Subject: Driverless sweeper for pavements and squares

Hello,

We clean pavements, squares and a quayside promenade for several towns. Finding people for the early shift gets harder, so we want a small battery-driven sweeper that works without a driver. We would take about 100 a year.

It should sweep at least 1.4 m in one pass, at 4.5 km/h or more, and pick up grit, leaves, cigarette ends and drinks cans without a dust cloud. To fit our paths and parking bays, it may be 1.9 m long, 1.75 m wide and 1.1 m high at most. It must turn round in one sweep on a path 3.5 m wide. Our van's tail lift takes 400 kg, and the machine may be full at the time. Ramps reach 8 %, and dropped kerbs leave lips of 15 mm.

It should carry 60 kg of sweepings. One person empties it onto our depot's tipping floor, without tools and with no more than 150 N of hand force. We need 3.5 hours of sweeping per charge and a recharge within 8 hours, indoors. Our equipment is 24 V, and we plan for an average draw of 1.2 kW.

People will be around it all day. It must stop for them, have emergency stops, and keep away from steps and the quay edge. When it backs up, at 0.3 m/s, it must stop on touch before anything rigid reaches a person. Sooner or later it will catch a bollard or kerb at walking pace, and that mustn't damage it. It works from -10 to 40 °C, in rain and full sun.

A small vehicle builder, at heart a metal fabricator, will make it. They can't justify press tools or hardened moulds at this volume, and their fitters work with ordinary hand tools.

Regards,
Operations, municipal cleaning

# The design

**What the brief asks in numbers**

I take 275 kg empty and 335 kg full. By estimate the front wheel carries 118 kg empty, and the rear axle 224 kg full. On an 8 % ramp the machine needs 263 N for the slope, 99 N for rolling (coefficient 0.03) and up to 54 N for the roller's drag: 416 N.

**Getting litter into the hopper**

1. **Sweep, don't suck.** A suction mouth 600 x 20 mm at 40 m/s passes 0.48 m³/s. At 2.5 kPa that is 1.2 kW, the whole power budget. Instead, two side brushes move litter inward to a transverse roller, and a fan handles only the dust.

2. **Throw over the top, to the rear.** A forward throw needs a hopper between roller and front wheel, where only about 205 mm is free. The roller, 280 mm across and 600 long, throws litter over itself and up a 29 degree chute. A 500 W motor drives it through a 5:1 ribbed belt. It could turn at 600 rpm, but its driver holds it at 500, or 7.3 m/s at the tips, to keep within 1.2 kW.

3. **Brushes wide enough, and overlapping.** Each brush is 574 mm over the tips. The pair spans 1,554 mm and leaves a 406 mm gap, which the roller overlaps by 97 mm a side. Droop of 3 degrees and roll of 2 put each brush on its leading arc. The tips must bend by about 7 mm before they touch all the way from the roller's ends out to a width of 1.4 m.

4. **Hopper over the axle.** Behind the wheels, its 525 mm would make the machine about 1.98 m long. Over the axle, the length is 1,665 mm from brush tips to safety edge. Under the sill of its mouth it holds 490 x 515 x 169 mm, about 40 litres after ribs and corners, or 60 kg of grit.

**Turning and climbing**

5. **One steered front wheel, 70 degrees each way.** With the 800 mm wheelbase, the outer brush sweeps a circle of 2.99 m. A 45 degree lock, common for a steered pair, would need 3.74 m. Scrubbing on the spot takes about 118 x 9.81 x 0.8 x 0.025 = 23 N m; the gearmotor gives 40.

6. **The stem takes the shocks.** For a lip I assume twice the front wheel's load, 2,315 N rearward at the axle. Over 167 mm to the lower bearing that is 387 N m, or 146 MPa in the 30 mm stem. S355 leaves a factor of 2.3 to yield; fatigue at its sharp shoulder has still to be worked out. Two tapered roller bearings carry it.

7. **One transaxle with differential.** Its 36 N m a wheel gives 480 N at the ground, against 416 N on the ramp. A 15 mm lip asks 2,197 N x 65.4 mm = 144 N m of the rear wheels; they have 160 at peak. The 4 N m brake, through 32:1, holds 853 N.

**Energy within 400 kg**

8. **Lithium iron phosphate, 25.6 V and 200 Ah.** 3.5 hours at 1.2 kW is 4.2 kWh, 82 % of the pack. Lead-acid at 35 Wh/kg would weigh 120 kg instead of 50, even if drained flat, and bring the full machine to 405 kg.

**Brushes that meet posts and kerbs**

9. **Arms that fold.** A rigid arm would take the whole blow. Each arm turns on an upright pin, and one spring between two levers centres both. Its 330 N at a 70 mm crank gives 23 N m at each lever. Through the contacts, an arm yields rearward at 20 N m and inward at 6. A switch stops the drives after 5 degrees rearward.

10. **Actuators only lift.** A slider in a slot lets brush and roller rest by weight and follow the ground. A 10 kg brush unit at 280 mm, lifted at 100 mm, needs 275 N. The roller unit needs at most 224 N. Each actuator gives 500.

**Emptying 60 kg by hand**

11. **Draw out, then tip.** Lifting 75 kg out is no job for one person. The hopper runs out 600 mm on ball slides and tips 130 degrees on trunnions, about 95 mm clear of the floor. Near 55 degrees the handle needs 589 N x 67 mm x sin 55° / 0.29 m = 111 N. The front wheel stays down: 260 kg x 0.37 m ahead of the axle against 75 kg x 0.70 m behind.

12. **Seals that come free.** Hopper roof and filter deck rise 4 degrees, so the 4 mm squeeze of the upper seal is gone within 60 mm of pull. A hand-turned clamp screw presses the hopper against two welded stops, whatever the moulding's length.

**People, edges and weather**

13. **Sensors.** A laser scanner in the nose has a guard field. Two ground sensors look 1,270 mm ahead of the front axle, or 0.86 m ahead of the brushes. Beacon and antennas sit straight on the roof; a 200 mm pole would put the beacon at 1.17 m.

14. **A hood that may grow.** ABS lengthens by about 1,435 x 0.00008 x 40 = 4.6 mm when 40 K warmer. The hood is fixed in front and slides in slots of 5 mm each way.

**Making 100 a year**

- Frame: laser-cut plates, S235 but for the S355 steering deck, and 40 x 40 x 2 tube, welded in a jig and powder coated. Swing sleeves and roller pivots are bored after welding, since heat would pull finished bores out of line.
- Hood, nose, side panels, rear cover: 3 mm ABS, vacuum formed and routed. One cheap form each suits the volume.
- Pod covers (ABS) and recess insert (ASA): injection moulded in aluminium tools, with draft. The pods have inner screw bosses, which forming can't give.
- Hopper: HDPE, rotationally moulded with a 5 mm wall, because it is a closed box. It has 4 mm of play a side for shrinkage.
- Blocks that fit the curved skins of nose and tail, and the hood's ends: sintered PA12, without tools.
- Hubs, swing and lift pins, stem and head tube: turned.
- Bought: drives, actuators, brushes, wheels, battery, filter, fan, slides, sensors and controllers. One CAN board of our own runs the three actuators, lights and shaker.

**Assembly and service**

1. Fit bushes, rivet nuts, seals and skirts to the coated frame.
2. Fit steering, rear axle and roller unit.
3. Hang the bench-built brush arms, and hook in their spring from below.
4. Add filter, fan, nose and rear cover.
5. Lower in the battery, then the wired electronics tray that clamps it.
6. Fit hood, hopper and side panels.

The harness parts at two connectors. Unscrew these, pull the fan's plugs, undo the tray's four screws, and the tray lifts off the battery. Leads to the pods run under the arm covers, with slack at the pivots. The filter comes out after four knobs, a hose clip and the fan's plugs. The roller slides out to the left, once side panel, idler arm and door are off.

**Check against the brief**

Four things called for below are not in the model that follows: ground sensors ahead of the side brushes; safety edges behind bulges and brushes; a faster relay and brake or a deeper edge for reversing; and, unless the buyer accepts a slower pace, sensors that see further or a stronger brake. All hold up its release.

- Swept width 1.4 m: 1,554 mm over the tips; contact width to be tested.
- Size: met, 1,665 x 1,554 x 970 mm of 1,900 x 1,750 x 1,100; with the brushes lifted, about 1.70 m long and 1.63 m wide.
- Turning in 3.5 m: met, 2.99 m, or about 3.1 m with the brushes lifted.
- 400 kg full: met by estimate at 335 kg. A sum of the pieces comes 12 kg higher; to be weighed.
- 4.5 km/h: met on open ground, 5.1 km/h; missed near steps and quay, where safety holds it to 2.5 km/h, and ahead of posts and kerbs, at 1.1. It needs sensors that see further or a stronger brake, or the buyer's answer on a slower pace.
- 8 % ramp: met by calculation. With 12 kg more and 38 N for the side brushes at rated torque it asks 466 N of 480, and the peak is 1,067.
- 15 mm lips: to be tested. The rear wheels need 144 of their 160 N m at peak, and the front wheel's rolling and the roller's drag take about 13 of the 16 left. With 12 kg more the sum is 162, too much from rest. Rolling at 0.3 m/s, the machine brings 0.5 x 347 x 0.3² = 16 J, and the 2 N m missing over 26 degrees of wheel turn take 1 J; if it has stopped at a lip, the computer backs it off and rolls it at the lip.
- 60 kg: not shown; the 40 litres hold it only at an assumed 1.5 kg a litre, to be weighed. The floor clears the transaxle by only 8 mm, so its sag and creep must be worked out and tested.
- Emptying without tools, 150 N: about 111 N; to be tested. The tipped mouth ends only 130 to 183 mm above the floor, so a full load may heap up into it; whether the trunnions must sit higher has to be worked out.
- 24 V: met, with 24 V drives on a 25.6 V battery.
- Hand tools: enough for screws and rivet nuts; how bearings, bushes and studs go in without a press has to be worked out.
- 3.5 hours: met by calculation for a new, warm battery, even at 1.3 kW (89 % of the pack); to be tested at -10 °C, where it gives less. Once age or cold takes 18 %, it falls short at 1.2 kW; a larger or heated pack has to be worked out.
- Average 1.2 kW: to be tested. On the level, traction takes 153 N x 1.41 m/s = 216 W; with roller (471 W), side brushes (161 W) and fan (180 W) at rated load, that is 1.03 kW at the shafts. At 85 % efficiency and with 70 W of electronics, it would come to about 1.3 kW with the roller at its full 600 rpm. At the 500 rpm that its driver holds, the roller takes 393 W, and 950 W / 0.85 + 70 W = 1.19 kW; pick-up must be tested at that speed. The side brushes' drag could add 64 W; the roller must then run slower still.
- Recharge in 8 hours: met with a separate 25 A charger; 164 Ah take 6.6 hours.
- Pick-up and dust: to be tested. The hopper's mouth is 82 mm high, but ahead of the roller the housing stands only 12 mm off the bristle tips, so a 66 mm can must ride between the bristle rows or bend them; if cans jam, the housing must stand further off.
- Steps and quay: missed ahead of the side brushes; to be tested ahead of the front wheel, above all in the wet. Down an 8 % ramp, braking takes 0.57 m and a 0.2 s reaction 0.28 m, which leaves 0.42 m of the 1.27 m seen; a view of 0.9 m would leave only 0.05. The beams meet the ground at 16 degrees, so their echo from wet paving must be tested too. At the head of an 8 % ramp their reading grows from 1.15 to 1.66 m, as much as over a step of 141 mm; the computer tells a step by its sudden jump, which must be tested as well. Near steps and quay the computer keeps the machine to 0.7 m/s, which needs 0.28 m in the dry. The sensors look ahead near the middle only, so an edge alongside depends on navigation. In reverse, one sensor looks down 325 mm behind the rear axle and stopping takes 86 mm, but only in the middle; how to catch a slanting edge has to be worked out. A ground sensor has to look ahead of each side brush; its place, reach and lead are to be worked out.
- Stopping for people: to be tested. One stop button sits near each side of the roof; with both on the left, the reach from the right would be 292 mm longer.
- Reversing: the safety edge stands 57 mm beyond all that is rigid at the tail. On a ramp, trip and braking leave about 0.09 s for the relay and brake to act. With the 0.2 s reckoned elsewhere it runs 91 mm: missed, until a faster relay and brake or a deeper edge is worked out and tested. The edge is 660 mm wide, so the side panels' bulges and the brushes are unguarded: missed there. Safety edges for the rear of both bulges and brushes have to be worked out, and with them the arms' room to fold.
- Bollards at walking pace: missed for kerbs and low posts ahead of a side brush; to be tested for the rest. Folding gives 143 mm, but braking from full speed takes 0.39 m, so the welded stop takes the rest unless the machine slows first. For posts and kerbs seen within 0.82 m of the brushes, the computer slows it to 0.3 m/s: 21 mm to trip the switch, 60 of reaction and 26 of braking make 107. The scanner sees posts across the whole width, but only those that reach its beam, 265 mm up. The ground sensors see kerbs 0.86 m ahead of the brushes, where a tilt of 23 degrees would give 0.5, but only near the middle. The sensors still to be worked out for steps must therefore see kerbs 0.82 m ahead of each side brush as well.
- Rain, sun, -10 to 40 °C: the hood's slots suffice up to 40 K; how hot its dark skin gets in full sun must be measured, and the slots lengthened to suit. The rest is to be tested. The body is open below.

design.py (build123d, millimetres) builds the pieces and their assembly, and ends with product, the parts list, where each made piece names the folder of its shop programs. Its other words: bodies: what moves as one, the first standing still; joins: how the copies of a body hold; joints: a tree, each at 0 in the pose drawn; stops: copies that meet at the end of a range; loops: pins that close a linkage; couples: gears, screws, belts and cables; followers: pushed along until they touch; rolls: how it runs on the floor; springs: their two ends; cables: drawn only; order: each copy with the way it comes from, and how far; show: about six seconds of the product at work; along: threaded on before the wire is fixed; carries: the load of its use; yearly: how many are made in a year; spec: the ratings, loads, sizes and flows of such a product; drives: what moves each axis; tools: tool points with their payload; tolerances: datums, sizes and fits that matter, by piece. Part 1 of 5:

FILE: design.py
"""Autonomous pavement sweeper. Left and right as seen from the front; y to the rear, z up; the side brushes stand at y = 0."""
from bisect import bisect
from contextlib import contextmanager
from functools import cache
from itertools import accumulate
from math import acos, atan2, cos, degrees, dist, hypot, pi, radians, sin, tan

from build123d import *


# ---------------------------------------------------------------- sizes of the shell
WALL, SEAM, BOND, RIM_GAP, PAINT, DRAFT = 3, 2, 0.2, 4, 0.1, 1
BODY_HALF, SKIRT_Z, NOSE_END, TAIL_START = 305, 72, 130, 1160
RIM_FRONT, RIM_SLOPE, RIM_LENGTH = (-170, 368), 15, 1490
PANEL_TOP, TAIL_TOP, BAND_LOW, BAND_HIGH, BAND_END, TRIM_WALL = -6, -13, -3, 19, 1380, 2  # heights over the rim
ROOF_FRONT, ROOF_FALL = (262, 945), 3.5


def slant(start, length, angle):
    return start[0] + length * cos(radians(angle)), start[1] + length * sin(radians(angle))


def sloped(start, angle):
    """The plane through (y, z) that rises toward the rear."""
    return Plane((0, *start), (1, 0, 0), (0, -sin(radians(angle)), cos(radians(angle))))


RIM, ROOF = sloped(RIM_FRONT, RIM_SLOPE), sloped(ROOF_FRONT, -ROOF_FALL)
# Plan sections: front y, front z, slope, length, half width, length and fullness of the front round, the same of the rear round
HOOD_ROWS = (
    (-170, 338, RIM_SLOPE, 1508, 310, 310, 2, 150, 3),
    (-171, 368, RIM_SLOPE, 1493, 308, 308, 2, 150, 3),
    (-164, 394, RIM_SLOPE, 1468, 287, 290, 2.1, 145, 3),
    (-147, 440, 14, 1436, 285, 285, 2.3, 140, 3),
    (-100, 545, 11, 1345, 282, 270, 2.6, 135, 3),
    (-20, 690, 6, 1210, 276, 235, 3.0, 135, 3),
    (80, 815, 1.5, 1055, 265, 195, 3.3, 130, 3),
    (178, 899, -1.8, 910, 235, 155, 3.2, 120, 3),
    (230, 938, -3.2, 818, 214, 130, 2.9, 110, 3),
    (*ROOF_FRONT, -ROOF_FALL, 750, 192, 115, 2.8, 100, 3))
NOSE_ROWS = (
    (-186, 45, -3, 900, 326, 330, 2.25, 130, 3),
    (-199, 100, 0, 900, 338, 330, 2.2, 130, 3),
    (-203, 165, 0, 900, 348, 330, 2.2, 130, 3),
    (-202, 215, 0, 900, 358, 330, 2.2, 130, 3),
    (-200, 246, 3, 900, 364, 330, 2.2, 130, 3),
    (-194, 271, 4, 900, 340, 326, 2.15, 130, 3),
    (-184, 298, 5, 900, 312, 318, 2.1, 130, 3),
    (-176, 328, 9, 900, 306, 310, 2, 130, 3),
    (-169, 362, 14, 900, 305, 305, 2, 130, 3),
    (-160, 400, 17, 900, 303, 300, 2, 130, 3))
TAIL_Y, TAIL_LOW = 1290, 130  # the middle of the tail is flat
EDGE_DEPTH, EDGE_FLANK, EDGE_Z, EDGE_LEAD = 100, 25, (130, 170), (130, 149)  # it stands 57 beyond all that is rigid; reversing at 0.3 m/s, the machine stops in 48
TAIL_ROWS = tuple((1000, z, slope, length, 306, 100, 2, 150, 3) for z, slope, length in (
    (20, 3, 270), (90, 0, 298), (140, 0, 298), (250, 0, 298), (400, 0, 298), (520, 0, 298), (590, 0, 298),
    (630, 4, 299), (655, 11, 289), (675, 15, 281), (712, 15, 268), (830, -3, 240)))
NOSE_FACET = (330, -5, 262), (0.80, -0.58, -0.15)  # a point and the normal
NOSE_NOTCH = ((-120, 40), (16, 250, 20), (52, 374, 10), (170, 374))  # clears brush and arm
RECESS_W, RECESS_H, RECESS_R, RECESS_Z, RECESS_BACK, RECESS_DRAFT = 246, 126, 34, 283, -45, 3
NOSE_SONAR, SONAR_SPLAY, SONAR_PITCH, SONAR_D = (112, -190, 190), 15, 26, 22
# Sections of the side bulge: x, then (y, z) round the outline from its front foot
BULGE_ROWS = (
    (290, 95, -40, 120, 200, 140, 400, 330, 470, 620, 550, 900, 652, 1135, 620, 1150, 300, 1170, -40, 630, -50),
    (325, 120, -35, 146, 200, 166, 395, 350, 463, 630, 542, 900, 644, 1128, 610, 1143, 300, 1163, -35, 635, -45),
    (360, 145, -30, 172, 200, 192, 388, 370, 455, 640, 532, 900, 630, 1120, 596, 1136, 298, 1156, -30, 640, -40),
    (392, 165, -25, 196, 198, 220, 378, 392, 445, 650, 522, 900, 570, 1110, 545, 1129, 290, 1149, -25, 645, -35),
    (412, 200, -20, 235, 190, 275, 356, 440, 420, 670, 476, 900, 490, 1098, 470, 1120, 260, 1140, -20, 655, -28),
    (436, 265, -5, 300, 165, 345, 300, 500, 345, 700, 370, 900, 372, 1075, 360, 1102, 205, 1120, -5, 680, -14),
    (455, 330, 10, 355, 140, 400, 235, 540, 258, 720, 266, 890, 266, 1045, 258, 1075, 160, 1085, 10, 700, 2),
    (463, 390, 25, 405, 115, 440, 180, 570, 190, 730, 192, 880, 192, 1005, 186, 1035, 120, 1040, 25, 715, 18))
BULGE_X = BULGE_ROWS[-1][0]
ARM_WINDOW = ((100, 374), (226, 374, 10), (250, 290, 20), (250, 170, 40), (385, 40))  # its foot clears the folded brush
AXLE_Y, WHEEL_D, ARCH_R = 930, 300, 160
VISOR_FACE = sloped((70, 796), 39.5)
VISOR_HALF = ((0, 4, 1200), (228, 18, 70), (226, 150, 200), (180, 264, 14), (90, 232, 300))
VISOR_WINDOW = ((208, 32, 56), (204, 160, 100), (176, 214, 20))
LIGHT_FACE = Plane((200, 100, 770), (0.5, 0.77, 0.375), (0.55, -0.625, 0.55))
LIGHT_LINE, LIGHT_HALVES = ((-122, 64), (-50, -22, 110), (56, -17, 150), (168, 66)), (10, 11, 11, 6)
LED_LINE, LED_W = ((-116, 57), *LIGHT_LINE[1:3], (132, 39)), 9
BUTTONS, BEACON, ANTENNA, DOME, PANEL_HOLE = ((-146, 440), (146, 440)), (0, 620), (105, 380), (0, 170), 22.5  # on the roof; holes to IEC 60947-5-1
PANEL_BOLT_HOLE = 9  # wide, so that a plastic panel can grow

# ---------------------------------------------------------------- sizes of the side brushes, along the arm from its lift pin
SWING_AT, ARM_SPLAY, ARM_DROOP, POD_ROLL, ARM_LENGTH = (267, 223), 45, 3, 2, 280  # droop and roll put the brush on its leading arc
BRUSH_D, BRUSH_LOW, DISC_D, DISC_TOP, DISC_T, TUFTS = 574, -235.7, 286, -116, 20, 72
POD_D, POD_LOW, POD_TOP, POD_SONAR_Z, SLEEVE_W, SLEEVE_LOW, SLEEVE_TOP, SLEEVE_END = 182, -76, 48, -32, 93, -50, 38, -44
SWING, LIFT = (-12, 30), (-4.7, 15.5)  # an arm gives way inward as far as the nose, and folds back as far as the side panel
LIFT_STROKE, LIFT_FLOAT, SLIDER_D, SLIDER_FLATS, SLIDER_PLAY = (-8, 26), 15, 16, 12, 0.4  # the stroke lifts the brush 75 mm; its slot lets it ride up 40
LIFT_AT, TAIL, TAIL_HIGH, YOKE_GAP, YOKE_Z, YOKE_T = (-40, 268), 100, 28, 48, 214.5, 8
STOP_R, DOG_R, LEVER_PIN, LEVER_CRANK, LEVER_Z, ARM_SWITCH = 55, 40, (-120, -22), 70, 205, (0, -32)  # from the right swing pin
STOP_D, SWING_SLEEVE_D, SHAFT_BUSH_D, BUSH_FLANGE = 20, 40, 28, 1.5
PLATE_Z, PLATE_D, MOTOR_BOLTS, POD_BOLTS, POD_BOSS, BRUSH_BOLTS = -72, 172, 104, 152, 34, 58
PIN_D, PIN_PLAY, BUSH_D, SLEEVE_L, SLEEVE_HOLE = 16, 0.06, 18, 45.5, 25
PIVOT_SLEEVE_L, PIN_END_PLAY = 45, 1  # the arm and both its pins have end play for the welded and coated yoke
SPRING_D, SPRING_WIRE, SPRING_COILS, SPRING_FREE, HOOK_HOLE, HOOK_PLAY = 42, 5.5, 32, 238, 7, 0.25  # 330 N as fitted, 650 with both arms folded

# ---------------------------------------------------------------- sizes of the chassis
TUBE, TUBE_WALL, SHEET, SIDE_T, PLATE_T, INNER = 40, 2, 3, 4, 6, 316
OUTER, FRAME_Z = INNER + SIDE_T, 390
BEAMS = ((285, 160), (365, 370), (555, 370), (1100, 205))  # y and z of the cross members
OUTRIGGER_Z = BEAMS[0][1] + TUBE / 2
SPINE_X, SPINE_FRONT, RAIL_Y, RAIL_Z, RAIL_BOLTS = 110, -38, (440, 1080), 415, (515, 685)
SIDE_OUTLINE = ((262, 130), (322, 130), (358, 55), (775, 55), (800, 182), (1122, 182), (1122, 440), (1084, 551), (745, 527), (672, 436), (436, 436), (400, 392), (300, 392), (262, 330))
CHUTE_FOOT, CHUTE_L, CHUTE_SLOPE = (446.5, 275.5), 245, 29  # the housing's roof leads the sweepings up, 34 clear over the hopper's sill
CHAMBER = ((366, 136), (366, 106), (CHUTE_FOOT[0], 106), CHUTE_FOOT, slant(CHUTE_FOOT, CHUTE_L, CHUTE_SLOPE), (752.7, 510))  # the middle of the roller housing's sheet
BULKHEAD_Y, FILTER_Z, DUCT_AT, SIDE_GROMMET = 754, 540, (301, -149), (465, 368)
POST_X, POST_YS, SILL_TOP, RING_IN, HINGE_X, HINGE_AT = 265, (BEAMS[1][0], BEAMS[2][0], 1012), -11, 40, 110, (1506, -7)
SILL_LOW, RING_END, DECK_ENDS, GUSSET_END = SILL_TOP - PLATE_T, 1430, (-178, 156), 1190
BLOCKS, BLOCK_H, BLOCK_T, INSERT_DEPTH = ((275.2, 420), (275, 760), (274.4, 1100)), 30, 25, 14  # the hood narrows toward the rear
BLOCK_X, BLOCK_Y = BLOCKS[1]
HOOD_FIXED, HOOD_LOOSE, HOOD_GROWTH = ((-28, 31), (28, 31)), (0, 1466), 5
FRONT_EYES, EYE_DIP, EYE_KNEE, EYE_PORT, REAR_EYE = 64, 16, 345, (313, 28), (0, 1255, 140)  # from under the brow of the recess they see the ground 1270 ahead of the wheels, and 325 behind
PANEL_TABS, PANEL_BOLTS = [slant((152, 414), s, RIM_SLOPE) for s in (0, 1005)], ((443, 100), (757, 100))
NOSE_BOLT, TAIL_BOLTS, RECESS_BOLTS, LOCK_AT = (270, 240), ((-40, 1466), (40, 1466)), ((-97, 310), (97, 310)), 84
STAY_FOOT, STAY_HEAD, STAY_X, HOOD_OPEN = (1088, 584), (976, 25), 255, 40
STEER_Y, FRONT_D, FORK_GAP, CROWN_Z, DECK_Z, LOCK_R, STEER_LOCK = 130, 250, 90, 260, 344, 83, 70
HEAD_BOLTS, STEER_BOLTS = (104, 60), ((-30, 30), (30, 30), (-30, -110), (30, -110))
TRACK, WHEEL_W, SADDLE_X, SADDLE_BOLTS, AXLE_TUBE, AXLE_FLAT = 750, 80, 300, 76, 50, 22
ROLLER_AT, ROLLER_D, ROLLER_L, PIVOT_AT, MOTOR_AT, LEVER_AT, ANCHOR_AT = (600, 140), 280, 600, (400, 130), (372, 229), (400, 305), (625, 312)
ROLLER_LIFT, ROLLER_STROKE, ROLLER_FLOAT = (-10, 14), (-30, 42), 25  # the roller goes 48 mm up, follows 35 mm of wear, and floats by 28
ARM_X, SHAFT_D, SHAFT_FLATS, BELT_X, BELT_W, BELT_TAKE_UP, PULLEYS = 333, 25, 18, 370, 14, 10, (30, 150)
SHAFT_PLAY, SHAFT_END_PLAY = 0.1, 1  # the bosses are bored in line and faced after welding
ROLLER_MOTOR_BOLTS, HOUSING_BOLTS, LUG_PITCH, GUARD_GAP, GUARD_DEPTH, GUARD_DS = 80, 68, 50, 15, 40, (70, 172)
SKIRT_BOLT_Z, SIDE_SKIRT_YS, CROSS_SKIRT_XS, DOOR_BOLTS = 68, (385, 560, 735), (-270, -90, 90, 270), ((455, 305), (600, 312), (763, 110))
FLAP_BOLT_Z, FLAP_T, FINGER_W = 125, 1.5, 31
HOPPER_W, HOPPER_Y, HOPPER_LOW, HOPPER_WALL, AIRWAY = 500, (765, TAIL_Y), 234, 5, (-150, 150, 816, 1012, 20)
MOUTH = (-212, 212, 408, 490, 20)  # 40 litres, 60 kg of grit, lie level under its sill
DECK_SLOPE, ROOF_GAP, HOPPER_RIBS, RIB_H = 4, 8, (-160, -55, 55, 160), 25  # the hopper's roof leaves its seal within 60 mm of the pull
HANDLE_L, HANDLE_Z, NICHE_W, NICHE_DEPTH, NICHE_LOW = 180, 470, 270, 30, 420  # the handle stands in a niche
TRUNNION, TRUNNION_L, TRUNNION_BOLTS, TIP_R, HOPPER_TIP, HOPPER_PLAY = (1020, 390), 36, (100, 46, 20), 50, 130, 4  # the play takes 1 % of the moulding's width
PLUNGER_D, PLUNGER_STROKE = 6, 10
SLIDE_Y, SLIDE_Z, SLIDE_W, SLIDE_PULL, SLIDE_BOLTS, FORK_BOLTS = (762, 1202), 335, 26, 300, (820, 960, 1100), (935, 1105)
LATCH_Z, LATCH_ARM, WING_Z, CLAMP_TURNS, HOPPER_STOPS = 195, 62, (16, 24), 8, ((-205, 260), (205, 260))  # the clamp screw takes up 10 mm outward and 6 inward
BOX_W, BOX_L, BOX_Y, BOX_FLANGE, FAN_X, SHAKER_Y, FAN_BOLTS = 424, 284, 930, 28, 66, 182, 236
FILTER_SIZE, FILTER_H, FILTER_GAP, FILTER = (413, 273), 95, 5.5, (-186, 186, -116, 116, 6)
HOSE_D, HOSE_WALL, HOSE_BEND, SPIGOT_L, FAN_MOUTH, EXHAUST_Z, VENT_BOLTS = 76, 2, 80, 25, (150, 44), 625, 116
TAIL_SCREWS, VENT_X, VENT_ZS = ((-46, 186), (46, 186)), 200, (600, 620, 640)
TAIL_SOCKETS = {"Key switch": (135, 625), "Charging socket": (92, 625), "Hood release": (-92, 625)}
TAIL_SONAR, TAIL_SONAR_Z = ((100, TAIL_Y, 0), (245, 1266, 27)), 200  # x, y and splay
BATTERY, BATTERY_Y, BATTERY_PLAY, PILLARS, TRAY_Z, TRAY_Y, TRAY_W = (500, 240, 225), 502, 4.5, (116, 265), 622, (250, 770), 470
CONNECTOR, CONNECTOR_BOLTS, SOCKET_BACK, SOCKET_TOP, PLUG_TOP = (84, 106), (106, 84), -14, 16, 36  # the two connectors of the harness
MAST_SOCKET_Z, SHELF_AT, SHELF_LEG = 703, (704, 596), 772
COVER_H, COVER_DRAFT, COVER_WINDOW, COVER_BOLTS = 80, 3, (98, 18, 8, 58), 146
MODULE_X, MODULE_L, MODULE_BOLTS, BOARD, BOARD_T, BOARD_AT, BOARD_BOLTS, CAMERA_Z, CAMERA_LEAD = 148, 124, 142, (140, 110), 1.6, (-148, 455), (130, 100), 885, 60
MODULES = {  # the units on the electronics tray: side, y, width and height
    "Main fuse-1": (1, 745, 36, 56), "Contactor-1": (1, 695, 56, 64), "Precharge unit-1": (1, 652, 22, 36), "Fuse block-1": (1, 605, 64, 42),
    "Traction controller-1": (1, 526, 88, 48), "Motor driver-1": (1, 452, 54, 36), "Motor driver-2": (1, 394, 54, 36),
    "Motor driver-3": (1, 336, 54, 36), "Motor driver-4": (-1, 336, 54, 36),
    "Converter-1": (-1, 738, 56, 32), "Safety relay-1": (-1, 682, 44, 70), "Computer-1": (-1, 595, 110, 72)}
BOARD_PLUGS = {"right lift": (38, -46), "roller lift": (0, -46), "left lift": (-38, -46), "lights": (-46, 46), "beacon": (-23, 46), "shaker": (0, 46),
               "lock": (23, 46), "switches": (47, 46), "supply": (-58, -6), "bus": (58, 8)}
DRAIN_AT, DRAIN_D, END_THREAD, AXLE_THREAD, STEM_THREAD = 30, 7, (8, 18), (10, 20), (30, 1.5, 114)
NUT_HOLE = {5: 7, 6: 9}  # for blind rivet nuts
SEAT_20, SEAT_30, SEAT_47 = 20.01, 30.01, 46.98  # for rings that turn: the middles of k6 and N7, ISO 286
SLIP_20, SLIP_47 = 19.99, 47.01  # for rings that stand still: the middles of g6 and H7
PITCH = {3: 0.5, 4: 0.7, 5: 0.8, 6: 1, 8: 1.25, 10: 1.5}  # ISO 261
CLEAR = {3: 3.4, 4: 4.5, 5: 5.5, 6: 6.6, 8: 9, 10: 11}  # ISO 273, medium
CLAMP_Z, TIE_Y, TIED_LEADS, DECK_LANES, DECK_CLAMPS = 6, 160, ((23.6, 8, 7.2), (22.1, 2.4, 4.2)), (252, 288), (-80, 25)  # where leads are held
EYE_W, EYE_D = 19.6, 8  # width and bore of the eyes of actuators and gas springs


# ---------------------------------------------------------------- smooth skins
def blend(rows, u, closed=False):
    """The row at u (0 to 1) on the cubic B-spline that the rows steer."""
    if closed:
        rows, u = (rows[-1], *rows, *rows[:2]), u % 1
    else:
        rows = ([2 * a - b for a, b in zip(*rows[:2])], *rows, [2 * b - a for a, b in zip(*rows[-2:])])
    k = max(0, min(int(u * (len(rows) - 3)), len(rows) - 4))
    t = u * (len(rows) - 3) - k
    weights = ((1 - t) ** 3, 3 * t ** 3 - 6 * t * t + 4, -3 * t ** 3 + 3 * t * t + 3 * t + 1, t ** 3)
    return tuple(sum(w * v for w, v in zip(weights, column)) / 6 for column in zip(*rows[k:k + 4]))


@cache
def plan_half(row):
    length, half, front, full_front, rear, full_rear = row[3:]
    turns = [k * pi / 400 for k in range(201)]
    points = [(half * sin(t) ** (2 / full_rear), length - rear + rear * abs(cos(t)) ** (2 / full_rear)) for t in turns]
    points += [(half * abs(cos(t)) ** (2 / full_front), front - front * sin(t) ** (2 / full_front)) for t in turns]
    return points, [0, *accumulate(hypot(b[0] - a[0], b[1] - a[1]) for a, b in zip(points, points[1:]))]


def plan_ring(row, t):
    """The point at t (0 to 1) round a plan section, from the middle of its rear."""
    points, run = plan_half(row)
    s = run[-1] * (1 - abs(1 - 2 * (t % 1)))
    k = min(bisect(run, s), len(run) - 1)
    x, y = (a + (b - a) * (s - run[k - 1]) / (run[k] - run[k - 1]) for a, b in zip(points[k - 1], points[k]))
    return Vector(-x if t % 1 < 0.5 else x, *slant(row[:2], y, row[2]))


def side_ring(row, t):
    return Vector(row[0], *blend(tuple(zip(row[1::2], row[2::2])), 0.9 - t, closed=True))


@cache
def skin(rows, inset=0.0, ring=plan_ring, count=28, spots=60):
    """A solid lofted through the rows, its surface moved inward by inset."""
    wires, step = [], 0.004
    for k in range(count):
        u, ts = k / (count - 1), [j / spots for j in range(spots)]
        row, below, above = blend(rows, u), blend(rows, u - step), blend(rows, u + step)
        points = [ring(row, t) for t in ts]
        up = (points[spots // 3] - points[0]).cross(points[2 * spots // 3] - points[0]).normalized()
        normals = [(ring(row, t + step) - ring(row, t - step)).cross(ring(above, t) - ring(below, t)).normalized() for t in ts]
        sink = inset * (u if k in (0, count - 1) else max(n.dot(up) for n in normals) ** 3)
        moved = [p - up * sink - (n - up * n.dot(up)) * ((inset - sink * n.dot(up)) / (1 - n.dot(up) ** 2)) for p, n in zip(points, normals)]
        wires.append(Wire([Edge.make_spline(moved, periodic=True, parameters=list(range(spots + 1)))]))
    return Solid.make_loft(wires)


def hollow(outer, inner, mouth):
    """The wall between two solids that both end in the plane of its mouth."""
    ends, walls = [], []
    for face in (*outer.faces(), *inner.faces()):
        (ends if face.is_planar and abs(mouth.to_local_coords(face.center()).Z) < 0.01 else walls).append(face)
    return Solid(Shell([*walls, Face(ends[0].outer_wire(), [ends[1].outer_wire()])])).fix()


# ---------------------------------------------------------------- sketches and features
def beyond(plane, reach=3000):
    return plane.location * Solid.make_box(2 * reach, 2 * reach, reach, Plane((-reach, -reach, 0)))


def block(x0, x1, y0, y1, z0, z1):
    return Solid.make_box(abs(x1 - x0), abs(y1 - y0), abs(z1 - z0), Plane((min(x0, x1), min(y0, y1), min(z0, z1))))


def outline(points, radius=0):
    """A face through corners (u, v) or (u, v, radius)."""
    runs = []
    for before, at, after in zip((points[-1], *points), points, (*points[1:], points[0])):
        p, r = Vector(*at[:2]), at[2] if len(at) > 2 else radius
        a, b = (Vector(*before[:2]) - p).normalized(), (Vector(*after[:2]) - p).normalized()
        half = acos(max(-1, a.dot(b))) / 2
        runs.append((p + a * (r / tan(half)), p + (a + b).normalized() * (r / sin(half) - r), p + b * (r / tan(half))) if r and half < 1.57 else (p,))
    edges = []
    for run, following in zip(runs, (*runs[1:], runs[0])):
        edges += [Edge.make_three_point_arc(*run)] if len(run) > 1 else []
        edges += [Edge.make_line(run[-1], following[0])] if (run[-1] - following[0]).length > 1e-5 else []
    face = Face(Wire(edges))
    return face if face.normal_at().Z > 0 else -face


def both_sides(half):
    return (*half, *((-p[0], *p[1:]) for p in half[::-1] if p[0]))


def oblong(u0, u1, v0, v1, radius=0):
    return outline(((u0, v0), (u1, v0), (u1, v1), (u0, v1)), radius)


def disc(u, v, d):
    return Face(Wire.make_circle(d / 2, Plane((u, v, 0))))


def centred(w, h, radius=0):
    return oblong(-w / 2, w / 2, -h / 2, h / 2, radius)


def grid(w, h, u=0, v=0):
    return [(u + i * w / 2, v + j * h / 2) for i in ((-1, 1) if w else (0,)) for j in ((-1, 1) if h else (0,))]


def circle_of(count, d, start=45, at=(0, 0)):
    return [slant(at, d / 2, start + 360 * k / count) for k in range(count)]


def bearing_of(a, b):
    return degrees(atan2(b[1] - a[1], b[0] - a[0]))


def hexagon(across):
    return outline(circle_of(6, across / cos(pi / 6), 0))


def wrap(*circles):
    """The face inside a string drawn anticlockwise round circles (u, v, d)."""
    pairs = list(zip(circles, (*circles[1:], circles[0])))
    leaves = [bearing_of(a, b) - degrees(acos((a[2] - b[2]) / 2 / dist(a[:2], b[:2]))) for a, b in pairs]
    edges = []
    for (a, b), start, end in zip(pairs, leaves, (*leaves[1:], leaves[0])):
        edges += [Edge.make_line(slant(a, a[2] / 2, start), slant(b, b[2] / 2, start)),
                  Edge.make_three_point_arc(*(slant(b, b[2] / 2, start + (end - start) % 360 * k / 2) for k in range(3)))]
    return Face(Wire(edges))


def arc_slot(centre, radius, start, end, width):
    ends = [Edge.make_three_point_arc(*(slant(slant(centre, radius, a), width / 2, a + way * 90 * k) for k in range(3))) for a, way in ((start, -1), (end, 1))]
    sides = [Edge.make_three_point_arc(*(slant(centre, radius + way * width / 2, a) for a in (start, (start + end) / 2, end))) for way in (1, -1)]
    return Face(Wire([sides[0], ends[1], sides[1], ends[0]]))


def ribbon(line, halves, radius=0, tips=0):
    """A strip along a line of (u, v) or (u, v, radius), with a half width at each corner."""
    ways, sides = [bearing_of(a, b) for a, b in zip(line, line[1:])], {1: [], -1: []}
    for point, half, before, after in zip(line, halves, (ways[0], *ways), (*ways, ways[-1])):
        turn, r = (after - before + 180) % 360 - 180, point[2] if len(point) > 2 else radius
        for side, corners in sides.items():
            corners.append((*slant(point, half / cos(radians(turn / 2)), before + turn / 2 + 90 * side), r - side * half * turn / abs(turn) if turn else tips * half))
    return outline((*sides[-1], *sides[1][::-1]))


def folded(line, t=SHEET):
    """The section of a sheet that is bent along this middle line, with an inside radius of its thickness."""
    return ribbon(line, [t / 2] * len(line), 1.5 * t)


def rim_face(inset):
    """A half circle in front, straight sides and a squarish round behind."""
    half, (rear, full) = BODY_HALF - inset, HOOD_ROWS[0][-2:]
    corner = [(half * abs(cos(t)) ** (2 / full), RIM_LENGTH - rear + (rear - inset) * sin(t) ** (2 / full)) for t in (pi / 4 * (1 - cos(k * pi / 10)) for k in range(11))]
    right = [Edge.make_line((half, BODY_HALF), corner[0]), Edge.make_spline(corner, tangents=[(0, 1), (-1, 0)])]
    return Face(Wire([Edge.make_three_point_arc((-half, BODY_HALF), (0, inset), (half, BODY_HALF)), *right, *(edge.mirror(Plane.YZ) for edge in right[::-1])]))


def pad(faces, axis, start, end, mode=Mode.ADD):
    """Extrudes sketches along "x" (drawn in y, z), "y" (in x, z), "z" (in x, y) or a plane's normal."""
    plane, sign = {"x": (Plane.YZ, 1), "y": (Plane.XZ, -1), "z": (Plane.XY, 1)}[axis] if isinstance(axis, str) else (axis, 1)
    faces = faces if isinstance(faces, list) else [faces]
    extrude([plane.offset(sign * start).location * face for face in faces], amount=sign * (end - start), dir=plane.z_dir, mode=mode)


def drafted(face, start, end, draft=DRAFT):
    extrude(Pos(0, 0, start) * (face if end > start else -face), amount=abs(end - start), taper=draft)


def pocket(faces, axis, start=-1500, end=1500):
    pad(faces, axis, start, end, Mode.SUBTRACT)


def holes(points, d, axis="z", start=-1500, end=1500):
    pocket([disc(*point, d) for point in points], axis, start, end)


def boss(d, axis, start, end, at=(0, 0)):
    pad(disc(*at, d), axis, start, end)


def bore(d, axis="z", start=-1500, end=1500):
    holes([(0, 0)], d, axis, start, end)


def tapped(d, depth, mouth, way=-1, axis="z"):
    """A blind thread on the axis, its core hole three pitches deeper."""
    bore(d, axis, mouth, mouth + way * depth)
    bore(d - PITCH[d], axis, mouth, mouth + way * (depth + 3 * PITCH[d]))


def key_roof(d, w):
    return d / 2 + {5: 2.3, 6: 2.8, 8: 3.3}[w]


def keyway(d, w):
    """A hub's bore with its keyway to DIN 6885."""
    bore(d)
    pocket(oblong(0, key_roof(d, w), -w / 2, w / 2), "z")


def key_floor(d, w):
    return d / 2 - {5: 3, 6: 3.5, 8: 4}[w]


def keyseat(d, w, length, z):
    pocket(wrap((0, z - (length - w) / 2, w), (0, z + (length - w) / 2, w)), "x", key_floor(d, w), d)


def stepped(z, *steps, edge=0.5, inside=False):
    """The (radius, z) outline of steps (diameter, up to z), its free corners chamfered; a change of fit tapers over 1 mm."""
    points, sign = [], -1 if inside else 1
    for k, (d, top) in enumerate(steps):
        low, high = (j in (-1, len(steps)) or sign * (d - steps[j][0]) > 2 * edge for j in (k - 1, k + 1))
        points += [(d / 2 - sign * edge, z), (d / 2, z + edge)] if low else [(d / 2, z + (abs(d - steps[k - 1][0]) < 0.1))]
        points += [(d / 2, top - edge), (d / 2 - sign * edge, top)] if high else [(d / 2, top)]
        z = top
    return points


def turned(outside, inside=None, mode=Mode.ADD):
    revolve(Plane.XZ.location * outline((*outside, *(inside or ((0, outside[0][1]), (0, outside[-1][1])))[::-1])), Axis.Z, mode=mode)


def ring(inner, outer, start, end, mode=Mode.ADD):
    turned(((outer / 2, start), (outer / 2, end)), ((inner / 2, start), (inner / 2, end)), mode)


def square_tube(axis, start, end):
    pad(centred(TUBE, TUBE, 2 * TUBE_WALL), axis, start, end)
    pocket(centred(TUBE - 2 * TUBE_WALL, TUBE - 2 * TUBE_WALL, TUBE_WALL), axis)


def rim_z(y, over=0):
    return RIM_FRONT[1] + (y - RIM_FRONT[0]) * tan(radians(RIM_SLOPE)) + over / cos(radians(RIM_SLOPE))


DECK = sloped((BOX_Y, FILTER_Z), DECK_SLOPE)


def deck_z(y, over=0):
    return FILTER_Z + (y - BOX_Y) * tan(radians(DECK_SLOPE)) + over / cos(radians(DECK_SLOPE))


def mirrored(points):
    return [(side * p[0], *p[1:]) for side in (1, -1) for p in points]


def seen_from(frame, plane):
    return Plane(frame.location.inverse() * plane.location)


def toward(point, way, x=None):
    """The place of a piece whose z points that way."""
    return Plane(point, x or ((0, 1, 0) if abs(Vector(way).X) > 0.99 else (1, 0, 0)), way).location


# ---------------------------------------------------------------- the list of pieces
PIECES = {}
STEEL, BRIGHT, FRAME_BLACK, ZINC, GREY = "mild steel S235", "steel C45", "black paint", "zinc steel", "#3b4650 paint"
STRONG = "structural steel S355"


def made(name, material=STEEL, finish=FRAME_BLACK, **more):
    PIECES[name] = {"folder": name.lower().replace(" ", "_"), "material": material, "finish": finish, **more}
    return cache


def bought(name, what, grams=None, finish="black plastic", material=None, **more):
    PIECES[name] = {"bought": what, **({"grams": grams, "finish": finish} if grams else {}), **({"material": material} if material else {}), **more}
    return cache


def threads(d, points, start, end, male=False, pitch=None):
    return [{"male": male, "d": d, "pitch": pitch or PITCH[d], "from": [*p, start], "to": [*p, end]} for p in points]


# ---------------------------------------------------------------- shell
@cache
def hood_layer(outer=-BOND - TRIM_WALL, inner=-BOND):
    return hollow(skin(HOOD_ROWS, outer), skin(HOOD_ROWS, inner), sloped(HOOD_ROWS[0][:2], RIM_SLOPE))


@cache
def nose_form(inset):
    with BuildPart() as form:
        add(skin(NOSE_ROWS, inset, spots=48))
        for point, normal in zip(mirrored(NOSE_FACET[:1]), mirrored(NOSE_FACET[1:])):
            add(beyond(Plane(point, z_dir=normal).offset(-inset)), mode=Mode.SUBTRACT)
    return form.part


def nose_sheet():
    return hollow(nose_form(0), nose_form(WALL), sloped(NOSE_ROWS[0][:2], NOSE_ROWS[0][2]))


def tail_form(inset):
    with BuildPart() as form:
        add(skin(TAIL_ROWS, inset, count=34, spots=48))
        add(beyond(-Plane.XZ.offset(inset - TAIL_Y)), mode=Mode.SUBTRACT)
    return form.part


def tail_sheet():
    return hollow(tail_form(0), tail_form(WALL), sloped(TAIL_ROWS[0][:2], TAIL_ROWS[0][2]))


def side_form(inset):
    with BuildPart() as form:
        add([skin(BULGE_ROWS, inset, side_ring, 22), block(280, BODY_HALF - inset, inset - 100, 1400 - inset, inset - 250, 900 - inset)])
        fillet(form.edges().filter_by(GeomType.BSPLINE).group_by(Axis.X, tol_digits=1)[0], 5 + inset)
    return form.part


def side_sheet():
    return hollow(side_form(0), side_form(WALL), Plane.YZ.offset(280))


def nose_trim():
    return outline(((-300, 40), *NOSE_NOTCH, (170, 600), (-300, 600)))


def side_trim():
    corners = (*ARM_WINDOW, (1200, 40), (1200, rim_z(1200, PANEL_TOP)), (100, rim_z(100, PANEL_TOP)))
    return (outline(corners) - disc(AXLE_Y, WHEEL_D / 2, 2 * ARCH_R)).face()


def recess(grow=0):
    return Pos(0, RECESS_Z) * centred(RECESS_W + 2 * grow, RECESS_H + 2 * grow, RECESS_R + grow)


def led_slot():
    return ribbon(LED_LINE, [LED_W / 2 + 0.5] * 4, tips=0.9)


def lens_outline():
    return ribbon(LIGHT_LINE, LIGHT_HALVES, tips=0.9)


def hopper_window():
    half, wide, low, high = HOPPER_W / 2 + 10, SLIDE_X + SLIDE_W + 2, HOPPER_LOW - 10, round(deck_z(TAIL_Y))
    return outline(both_sides(((half, low, 20), (half, SLIDE_Z - 33), (wide, SLIDE_Z - 33), (wide, TRUNNION[1] + FORK_R + 8), (half, TRUNNION[1] + FORK_R + 8), (half, high, 20))), 8)


def vents():
    return [oblong(x - 30, x + 30, z - 5, z + 5, 4.5) for z in VENT_ZS for x in (-VENT_X, VENT_X)]


NOSE_SONARS = [Pos(side * NOSE_SONAR[0], *NOSE_SONAR[1:]) * Rot(0, 0, side * SONAR_SPLAY) * Rot(90, 0, 0) for side in (1, -1)]
TAIL_SONARS = [Pos(side * x, y, TAIL_SONAR_Z) * Rot(0, 0, 180 - side * splay) * Rot(90, 0, 0) for side in (1, -1) for x, y, splay in TAIL_SONAR[::-side]]
VENT_SCREWS = grid(VENT_BOLTS, 0, 0, EXHAUST_Z)


@made("Hood", "ABS", GREY)
def make_hood():
    with BuildPart() as slots:
        pad(led_slot(), LIGHT_FACE, -70, 40)
        mirror(about=Plane.YZ)
    with BuildPart() as piece:
        add(RIM.to_local_coords(hood_layer(0, WALL)))
        add(beyond(Plane.XY.offset(RIM_GAP)), mode=Mode.INTERSECT)
        pocket(outline(both_sides(VISOR_WINDOW)), seen_from(RIM, VISOR_FACE), -120, 60)
        add(RIM.to_local_coords(slots.part), mode=Mode.SUBTRACT)
        holes((*BUTTONS, BEACON, ANTENNA, DOME), PANEL_HOLE, seen_from(RIM, ROOF), -10, 10)
    return piece.part


@made("Visor window", "PC", "#0c1118 plastic")
def make_visor_window():
    with BuildPart() as piece:
        add(VISOR_FACE.to_local_coords(hood_layer()))
        pad(outline(both_sides(VISOR_HALF)), "z", -140, 60, Mode.INTERSECT)
    return piece.part


@bought("Chrome band", "self-adhesive soft PVC chrome trim strip 25 x 2, 3.1 m off the roll", 190, "chrome", "PVC")
def make_chrome_band():
    with BuildPart() as piece:
        add(RIM.to_local_coords(hood_layer()))
        pad(oblong(-400, 400, -50, BAND_END), "z", BAND_LOW, BAND_HIGH, Mode.INTERSECT)
    return piece.part


@made("Right light lens", "acrylic", "#12a8f0 plastic")
def make_right_light_lens():
    with BuildPart() as piece:
        add(LIGHT_FACE.to_local_coords(hood_layer()))
        pad(lens_outline(), "z", -70, 40, Mode.INTERSECT)
    return piece.part


@made("Left light lens", "acrylic", "#12a8f0 plastic")
def make_left_light_lens():
    with BuildPart() as piece:
        mirror(make_right_light_lens(), Plane.YZ)
    return piece.part


@bought("Right LED strip", "side-bending LED light strip, blue, 24 V 4 W, 300 long", 20, "white plastic")
def make_right_led_strip():
    with BuildPart() as piece:
        add(LIGHT_FACE.to_local_coords(hood_layer(-BOND, WALL)))
        pad(ribbon(LED_LINE, [LED_W / 2] * 4, tips=0.95), "z", -70, 40, Mode.INTERSECT)
    return piece.part


@bought("Left LED strip", "side-bending LED light strip, blue, 24 V 4 W, 300 long, laid to the left", 20, "white plastic")
def make_left_led_strip():
    with BuildPart() as piece:
        mirror(make_right_led_strip(), Plane.YZ)
    return piece.part


@made("Nose", "ABS", GREY)
def make_nose():
    with BuildPart() as piece:
        add(nose_sheet())
        edges = outline(((-250, SKIRT_Z), (NOSE_END, SKIRT_Z), (NOSE_END, rim_z(NOSE_END, PANEL_TOP)), (-250, rim_z(-250, PANEL_TOP))))
        pad((nose_trim() & edges).face(), "x", -500, 500, Mode.INTERSECT)
        pocket(recess(), "y", -300, -100)
        for at in NOSE_SONARS:
            holes(grid(SONAR_PITCH, 0), SONAR_D, Plane(at), -20, 20)
    return piece.part


@made("Right side panel", "ABS", GREY)
def make_right_side_panel():
    with BuildPart() as piece:
        add(side_sheet())
        pad((side_trim() & oblong(NOSE_END + SEAM, TAIL_START - SEAM, SKIRT_Z, 900)).face(), "x", BODY_HALF - 10, 500, Mode.INTERSECT)
        holes((*PANEL_TABS, *PANEL_BOLTS), PANEL_BOLT_HOLE, "x")
    return piece.part


@made("Left side panel", "ABS", GREY)
def make_left_side_panel():
    with BuildPart() as piece:
        mirror(make_right_side_panel(), Plane.YZ)
    return piece.part


@made("Rear cover", "ABS", GREY)
def make_rear_cover():
    with BuildPart() as piece:
        add(tail_sheet())
        pad(outline(((TAIL_START, TAIL_LOW), (1350, TAIL_LOW), (1350, rim_z(1350, TAIL_TOP)), (TAIL_START, rim_z(TAIL_START, TAIL_TOP)))), "x", -400, 400, Mode.INTERSECT)
        pocket([hopper_window(), *vents()], "y", TAIL_START, 1350)
        holes((*TAIL_SOCKETS.values(), (0, LATCH_Z)), PANEL_HOLE, "y")
        holes([(0, EXHAUST_Z)], HOSE_D + 1, "y")
        holes((*TAIL_SCREWS, EDGE_LEAD), PANEL_BOLT_HOLE, "y")
        holes(VENT_SCREWS, NUT_HOLE[5], "y")
        for at in TAIL_SONARS:
            holes(grid(SONAR_PITCH, 0), SONAR_D, Plane(at), -20, 20)
    return piece.part


SCANNER_AT, SCANNER_SCREWS, LEAD_HOLE = Pos(0, -128, RECESS_Z - RECESS_H / 2), grid(50, 0), 18
SCANNER_LEAD = (0, RECESS_Z - RECESS_H / 2 + 16)


RECESS_AT = Plane(Pos(0, -210, RECESS_Z - RECESS_H / 2) * Rot(-90 - RECESS_DRAFT, 0, 0))  # drawn from its mould at a slant, so that its floor is level


def recess_form(grow):
    with BuildPart() as form:
        half = RECESS_W / 2 + 1 + grow
        drafted(oblong(-half, half, -RECESS_H - 3 - grow, grow, RECESS_R + grow), 0, 190, RECESS_DRAFT)
        add(RECESS_AT.to_local_coords(beyond(-Plane.XZ.offset(-RECESS_BACK - grow))), mode=Mode.SUBTRACT)
        fillet(form.faces().sort_by(Axis.Z)[-1].edges(), WALL + grow)
    return form.part


def recess_moulding():
    with BuildPart() as piece:
        add(recess_form(WALL))
        add(RECESS_AT.to_local_coords(nose_form(WALL + BOND)), mode=Mode.INTERSECT)
        add(recess_form(0), mode=Mode.SUBTRACT)
        holes(RECESS_BOLTS, PANEL_BOLT_HOLE, seen_from(RECESS_AT, Plane.XZ))
        holes(EYE_PORTS, EYE_PORT[1], seen_from(RECESS_AT, Plane.XZ))  # the ground sensors look out here
    return piece.part


@made("Recess insert", "ASA", "#20262c plastic")
def make_recess_insert():
    with BuildPart() as piece:
        add(recess_moulding())
        holes([SCANNER_LEAD], LEAD_HOLE, seen_from(RECESS_AT, Plane.XZ))
        holes(SCANNER_SCREWS, CLEAR[5], seen_from(RECESS_AT, Plane(SCANNER_AT)), -10, 5)
    return piece.part


@made("Right nose block", "PA12", "black plastic")
def make_right_nose_block():
    with BuildPart() as piece:
        pad(oblong(NOSE_BOLT[0] - 10, 320, NOSE_BOLT[1] - 18, NOSE_BOLT[1] + 18), "z", SILL_LOW - 16, SILL_LOW)
        add(RIM.to_local_coords(nose_form(WALL + BOND)), mode=Mode.INTERSECT)
        holes([NOSE_BOLT], 6)
    return piece.part


@made("Left nose block", "PA12", "black plastic")
def make_left_nose_block():
    with BuildPart() as piece:
        mirror(make_right_nose_block(), Plane.YZ)
    return piece.part


@made("Tail block", "PA12", "black plastic")
def make_tail_block():
    with BuildPart() as piece:
        pad(oblong(-55, 55, TAIL_BOLTS[0][1] - 10, RIM_LENGTH + 20), "z", SILL_LOW - 16, SILL_LOW)
        add(RIM.to_local_coords(tail_form(WALL + BOND)), mode=Mode.INTERSECT)
        holes(TAIL_BOLTS, 6)
    return piece.part


def hood_block(plan, screws):
    """Its outer face is bonded into the hood; its foot clears the rim seal."""
    pad(plan, "z", 0, BLOCK_H)
    add(RIM.to_local_coords(skin(HOOD_ROWS, WALL + BOND)), mode=Mode.INTERSECT)
    pocket((rim_face(-9) - rim_face(13)).face(), "z", 0, 7)
    holes(screws, 6, "z", 0, INSERT_DEPTH)


@made("Hood side block", "ABS", "black plastic")
def make_hood_side_block():
    with BuildPart() as piece:
        cut = RIM.to_local_coords(skin(HOOD_ROWS, WALL + BOND / 2)) & block(BLOCK_X - 9, BODY_HALF - 13, BLOCK_Y, BLOCK_Y + 5, 0, BLOCK_H + 10)
        extrude(Pos(0, -BLOCK_Y, 0) * cut.faces().sort_by(Axis.Y)[0], amount=BLOCK_T / 2, both=True)
        holes([(BLOCK_X, 0)], 6)
    return piece.part


@made("Hood front block", "PA12", "black plastic")
def make_hood_front_block():
    with BuildPart() as piece:
        hood_block(oblong(-45, 45, -8, RING_IN + 1), HOOD_FIXED)
        pocket(oblong(-9, 9, -9, 14, 4), "y")  # it bridges the lock's bolt
    return piece.part


@made("Hood rear block", "PA12", "black plastic")
def make_hood_rear_block():
    with BuildPart() as piece:
        hood_block(oblong(-40, 40, HOOD_LOOSE[1] - 16, RIM_LENGTH + 8), [HOOD_LOOSE])
    return piece.part


POD_ANGLES = (30, 150, 225, 315)
POD_SCREWS = [slant((0, 0), POD_BOLTS / 2, angle) for angle in POD_ANGLES]
POD_SONAR = Pos(0, 3.3 - POD_D / 2, POD_SONAR_Z) * Rot(90, 0, 0)


def pod_form(inset):
    with BuildPart() as form:
        turned(((POD_D / 2 - inset, POD_LOW), (POD_D / 2 - inset - (POD_TOP - POD_LOW) * tan(radians(DRAFT)), POD_TOP - inset, 4.5 - inset)))
    return form.part


def sleeve_form(inset):
    with BuildPart() as form:
        drafted(oblong(inset - SLEEVE_W / 2, SLEEVE_W / 2 - inset, 0, ARM_LENGTH + SLEEVE_END + inset), POD_LOW, SLEEVE_TOP - inset)
        fillet(form.edges().filter_by(Axis.Y).group_by(Axis.Z)[-1], 4.5 - inset)
    return form.part


def pod_moulding():
    with BuildPart() as piece:
        add([pod_form(0), sleeve_form(0)])
        for hidden in (pod_form(WALL), sleeve_form(WALL), sleeve_form(0) - beyond(Plane.XY.offset(SLEEVE_LOW))):
            add(hidden, mode=Mode.SUBTRACT)
        for at in POD_SCREWS:  # bosses for threaded inserts
            drafted(disc(*at, 11), POD_TOP - WALL, POD_BOSS)
        holes(POD_SCREWS, 6, "z", POD_BOSS, POD_TOP - WALL)
    return piece.part


@made("Pod cover", "ABS", GREY)
def make_pod_cover():
    with BuildPart() as piece:
        add(pod_moulding())
        holes(grid(SONAR_PITCH, 0), SONAR_D, Plane(POD_SONAR), -12, 10)
    return piece.part


HINGE_SCREWS = [(x + 6 + dx, RIM_LENGTH - 24) for x in (-HINGE_X, HINGE_X) for dx in (4, 24)]
HOOD_SLOTS = [*mirrored(BLOCKS), HOOD_LOOSE]


def bay():
    return (rim_face(RING_IN) & oblong(-400, 400, 0, RING_END)).face()


@made("Hood frame")
def make_hood_frame():
    with BuildPart() as piece:
        pad(rim_face(1), "z", -SHEET, 0)
        pocket(bay(), "z")
        holes([(-x, s) for x, s in HINGE_SCREWS], NUT_HOLE[5])
        holes(HOOD_FIXED, CLEAR[5])
        pocket([wrap((x, y - HOOD_GROWTH, 7.5), (x, y + HOOD_GROWTH, 7.5)) for x, y in HOOD_SLOTS], "z")  # the hood grows along these in the sun
    return piece.part


@made("Stay lug")
def make_stay_lug():
    with BuildPart() as piece:
        pad(outline(both_sides(((30, 0), (10, STAY_HEAD[1] + 11, 8)))), "x", -PLATE_T / 2, PLATE_T / 2)
        holes([(0, STAY_HEAD[1])], 6, "x")
    return piece.part


# ---------------------------------------------------------------- welded frame
def lift_slot(at, width):
    """Room for what moves with the roller arms."""
    start = bearing_of(PIVOT_AT, at)
    return arc_slot(PIVOT_AT, dist(PIVOT_AT, at), start + ROLLER_LIFT[0] - 0.5, start + ROLLER_LIFT[1] + 0.5, width)


def motor_ends(at):
    """A point of the motor, with the belt slackened and with it drawn right up."""
    return [slant(at, way * BELT_TAKE_UP, bearing_of(MOTOR_AT, ROLLER_AT)) for way in (1, -1)]


def side_plate():
    pad(outline(SIDE_OUTLINE, 4), "x", -SIDE_T / 2, SIDE_T / 2)
    holes([PIVOT_AT], 36.2, "x")
    holes(BEAMS, 10, "x")  # they vent and drain the cross members
    holes([(y, SLIDE_Z) for y in SLIDE_BOLTS], 20, "x")  # the screws of the hopper's slides go in here


@made("Right side plate")
def make_right_side_plate():
    with BuildPart() as piece:
        side_plate()
        pocket(lift_slot(ROLLER_AT, 32), "x")
        ends = [slant(PIVOT_AT, dist(PIVOT_AT, at), bearing_of(PIVOT_AT, at) + lift) for at, lift in zip(motor_ends(MOTOR_AT), ROLLER_LIFT)]
        pocket(wrap((*ends[0], 110), (*MOTOR_AT, 124), (*ends[1], 108), (MOTOR_AT[0] - 8, MOTOR_AT[1] - 12, 108)), "x")  # the motor lifts and slides here
        holes([(y, SKIRT_BOLT_Z) for y in SIDE_SKIRT_YS], NUT_HOLE[5], "x")
        holes([SIDE_GROMMET], 24, "x")
        holes([ANCHOR_AT], 14.2, "x")
    return piece.part


@made("Left side plate")
def make_left_side_plate():
    with BuildPart() as piece:
        side_plate()
        pocket(wrap((ROLLER_AT[0], 0, ROLLER_D + 8), (*ROLLER_AT, ROLLER_D + 8)), "x")  # the roller comes out here
        holes(DOOR_BOLTS, NUT_HOLE[6], "x")
        holes([(SIDE_SKIRT_YS[0], SKIRT_BOLT_Z)], 10, "x")  # clears a rivet nut of the door
    return piece.part


@made("Cross member")
def make_cross_member():
    with BuildPart() as piece:
        square_tube("x", -INNER, INNER)
    return piece.part


@made("Spine")
def make_spine():
    with BuildPart() as piece:
        square_tube("y", 0, BEAMS[1][0] - TUBE / 2 - SPINE_FRONT)
        holes([(0, DRAIN_AT)], DRAIN_D, "z", -TUBE, 0)
    return piece.part


@made("Battery bearer")
def make_battery_bearer():
    with BuildPart() as piece:
        square_tube("y", 0, BEAMS[2][0] - BEAMS[1][0] - TUBE)
        holes([(0, DRAIN_AT)], DRAIN_D, "z", -TUBE, 0)
    return piece.part


@made("Side rail")
def make_side_rail():
    with BuildPart() as piece:
        square_tube("y", 0, RAIL_Y[1] - RAIL_Y[0])
        holes([(y - RAIL_Y[0], 0) for y in RAIL_BOLTS], NUT_HOLE[6], "x", 0, TUBE)
    return piece.part


@made("Roller housing")
def make_roller_housing():
    with BuildPart() as piece:
        pad(folded(CHAMBER), "x", -INNER, INNER)
        holes([(x, FLAP_BOLT_Z) for x in CROSS_SKIRT_XS], NUT_HOLE[5], "y", 0, PIVOT_AT[0])
        holes([(x, PIVOT_AT[0]) for x in CROSS_SKIRT_XS], DRAIN_D)
    return piece.part


@made("Bulkhead")
def make_bulkhead():
    with BuildPart() as piece:
        pad(oblong(-INNER, INNER, 55, deck_z(BULKHEAD_Y, -SHEET)), "y", 0, SHEET)
        pocket(oblong(*MOUTH), "y")
        holes([(x, SKIRT_BOLT_Z) for x in CROSS_SKIRT_XS], NUT_HOLE[5], "y")
    return piece.part


BOX_SCREWS = grid(BOX_W + 30, 120)
SWITCH_AT = (220, -152)


@made("Filter deck")
def make_filter_deck():
    with BuildPart() as piece:
        pad(oblong(-INNER, INNER, *DECK_ENDS), "z", -SHEET, 0)
        pocket(oblong(*FILTER), "z")  # what is shaken from the filter falls into the hopper
        holes(BOX_SCREWS, 6)
        holes([DUCT_AT], 24)
        holes([SWITCH_AT], 8.5)
    return piece.part


FORK_X = HOPPER_W / 2 + PLATE_T + HOPPER_PLAY
SLIDE_X = FORK_X + PLATE_T


@made("Hopper rail")
def make_hopper_rail():
    with BuildPart() as piece:
        web = SLIDE_X + SLIDE_W + SHEET / 2
        pad(folded(((INNER, -40), (web, -40), (web, 40), (INNER, 40))), "y", -160, 160)
        pocket([wrap(*((y - SLIDE_BOLTS[1] + u, 0, CLEAR[8]) for u in (-3, 3))) for y in SLIDE_BOLTS], "x")  # the slides are set with the hopper on its stops
    return piece.part


HOPPER_STOP_L = HOPPER_Y[0] - BULKHEAD_Y - SHEET


@made("Hopper stop")
def make_hopper_stop():  # it sets the squeeze of the seals, whatever the length of the moulding
    with BuildPart() as piece:
        boss(STOP_D, "z", 0, HOPPER_STOP_L)
    return piece.part

EYE_BEND, EYE_PORTS = (SPINE_FRONT + SHEET / 2, EYE_KNEE), grid(2 * FRONT_EYES, 0, 0, EYE_PORT[0])
EYE_AT = toward((0, *slant(EYE_BEND, 28, EYE_DIP - 90)), (0, *slant((0, 0), 1, 180 + EYE_DIP))) * Pos(0, 0, SHEET / 2)


@made("Sensor bracket")
def make_sensor_bracket():
    with BuildPart() as piece:
        pad(folded(((EYE_BEND[0], EYE_KNEE + 30), EYE_BEND, slant(EYE_BEND, 46, EYE_DIP - 90))), "x", -18, 18)
        bore(PANEL_HOLE, Plane(EYE_AT), -5, 5)
    return piece.part


@made("Axle pad")
def make_axle_pad():
    with BuildPart() as piece:
        pad(oblong(-18, 28, -56, 56, 4), "z", 0, 10)
        holes(grid(0, SADDLE_BOLTS), 10)
    return piece.part


@made("Steering deck", STRONG)
def make_steering_deck():  # its slot lies ahead of the stem, since at a step the head tube bears on its rear half
    with BuildPart() as piece:
        pad(outline(both_sides(((25, -104), (SPINE_X + 10, -64), (SPINE_X + 10, 104))), 8), "z", 0, PLATE_T)  # the ground sensors' leads pass its slanted edges
        bore(76.4)
        holes(grid(*HEAD_BOLTS), CLEAR[8])
        pocket(arc_slot((0, 0), LOCK_R, 268 - STEER_LOCK, 272 + STEER_LOCK, STOP_D + 2), "z")  # its ends stop the fork
    return piece.part


@made("Front plate")
def make_front_plate():
    with BuildPart() as piece:
        pad(outline(both_sides(((40, 215, 10), (134, 290, 10), (134, rim_z(SPINE_FRONT - SIDE_T, SILL_LOW))))), "y", -SIDE_T, 0)
        holes(RECESS_BOLTS, NUT_HOLE[6], "y")
        holes([SCANNER_LEAD], 14, "y")
        holes([(x, z + 2) for x, z in EYE_PORTS], 36, "y")
    return piece.part


@made("Outrigger")
def make_outrigger():
    with BuildPart() as piece:
        rear, inner, play = BEAMS[0][0] + TUBE / 4 - SWING_AT[1], LEVER_PIN[0] - 18, degrees(0.5 / STOP_R)
        pad(outline(((inner, -48, 20), (34, -48, 30), (44, 40), (44, rear), (-95, rear), (-95, 30, 16), (inner, 16, 12)), 4), "z", -YOKE_T / 2, YOKE_T / 2)  # its notch clears the spring
        bore(SWING_SLEEVE_D + 0.2)
        pocket(arc_slot((0, 0), STOP_R, 180 + SWING[0] + play, 180 + SWING[1] - play, STOP_D + 1), "z")  # its ends limit the swing
        holes([LEVER_PIN], 14.2)
        holes([ARM_SWITCH], 8.5)
    return piece.part


PIVOT_SLEEVE = stepped(-PIVOT_SLEEVE_L / 2, (SLEEVE_HOLE - 0.2, PIVOT_SLEEVE_L / 2)), stepped(-PIVOT_SLEEVE_L / 2, (BUSH_D, PIVOT_SLEEVE_L / 2), inside=True)
PIVOT_PROUD = ARM_X - OUTER - BUSH_FLANGE - SHAFT_END_PLAY / 2
PIVOT_BOSS = stepped(-12, (36, 0), (44, PIVOT_PROUD)), stepped(-12, (SHAFT_BUSH_D, PIVOT_PROUD), inside=True)
SWING_SLEEVE = stepped(-SLEEVE_L, (SWING_SLEEVE_D, 0)), stepped(-SLEEVE_L, (SHAFT_BUSH_D, 0), inside=True)
SWING_STOP_L, SWING_DOG_L, LIFT_STOP_L, STEERING_STOP_L = 42, 23, 19, 88
ANCHOR_BOSS, ROLLER_ANCHOR = (stepped(-4, (14, 0), (20, length)) for length in (12, ARM_X + PLATE_T - OUTER))


@made("Pivot sleeve")
def make_pivot_sleeve():
    with BuildPart() as piece:
        turned(*PIVOT_SLEEVE)
    return piece.part


@made("Swing sleeve")
def make_swing_sleeve():
    with BuildPart() as piece:
        turned(*SWING_SLEEVE)
    return piece.part


@made("Swing stop", STRONG)
def make_swing_stop():
    with BuildPart() as piece:
        boss(STOP_D, "z", 0, SWING_STOP_L)
    return piece.part


@made("Steering stop")
def make_steering_stop():
    with BuildPart() as piece:
        boss(STOP_D, "z", 0, STEERING_STOP_L)
    return piece.part


@made("Pivot boss")
def make_pivot_boss():
    with BuildPart() as piece:
        turned(*PIVOT_BOSS)
    return piece.part


@made("Anchor boss")
def make_anchor_boss():
    with BuildPart() as piece:
        turned(ANCHOR_BOSS)
        bore(6)
    return piece.part


@made("Roller anchor")
def make_roller_anchor():
    with BuildPart() as piece:
        turned(ROLLER_ANCHOR)
        bore(6)
    return piece.part


def post(y, foot, half=16):
    top = [(v, rim_z(y + v, SILL_LOW) - foot) for v in (half, -half)]
    pad(outline(((-half, 0), (half, 0), *top)), "x", -PLATE_T / 2, PLATE_T / 2)


@made("Front post")
def make_front_post():
    with BuildPart() as piece:
        post(POST_YS[0], FRAME_Z)
    return piece.part


@made("Middle post")
def make_middle_post():
    with BuildPart() as piece:
        post(POST_YS[1], FRAME_Z)
    return piece.part


@made("Rear post")
def make_rear_post():
    with BuildPart() as piece:
        (rear, high), (front, low) = ((y - POST_YS[2], rim_z(y, SILL_LOW) - FILTER_Z) for y in (GUSSET_END, POST_YS[2] - 30))
        foot = [(v, deck_z(POST_YS[2] + v) - FILTER_Z) for v in (front, 68)]
        pad(outline((*foot, (rear, high - 16), (rear, high), (front, low))), "x", -PLATE_T / 2, PLATE_T / 2)
        holes([(STAY_FOOT[0] - POST_YS[2], STAY_FOOT[1] - FILTER_Z)], 6, "x")
    return piece.part


@made("Panel tab")
def make_panel_tab():
    with BuildPart() as piece:
        post(PANEL_TABS[0][0], PANEL_TABS[0][1] - 12, 14)
        holes([(0, 12)], 6, "x")
    return piece.part
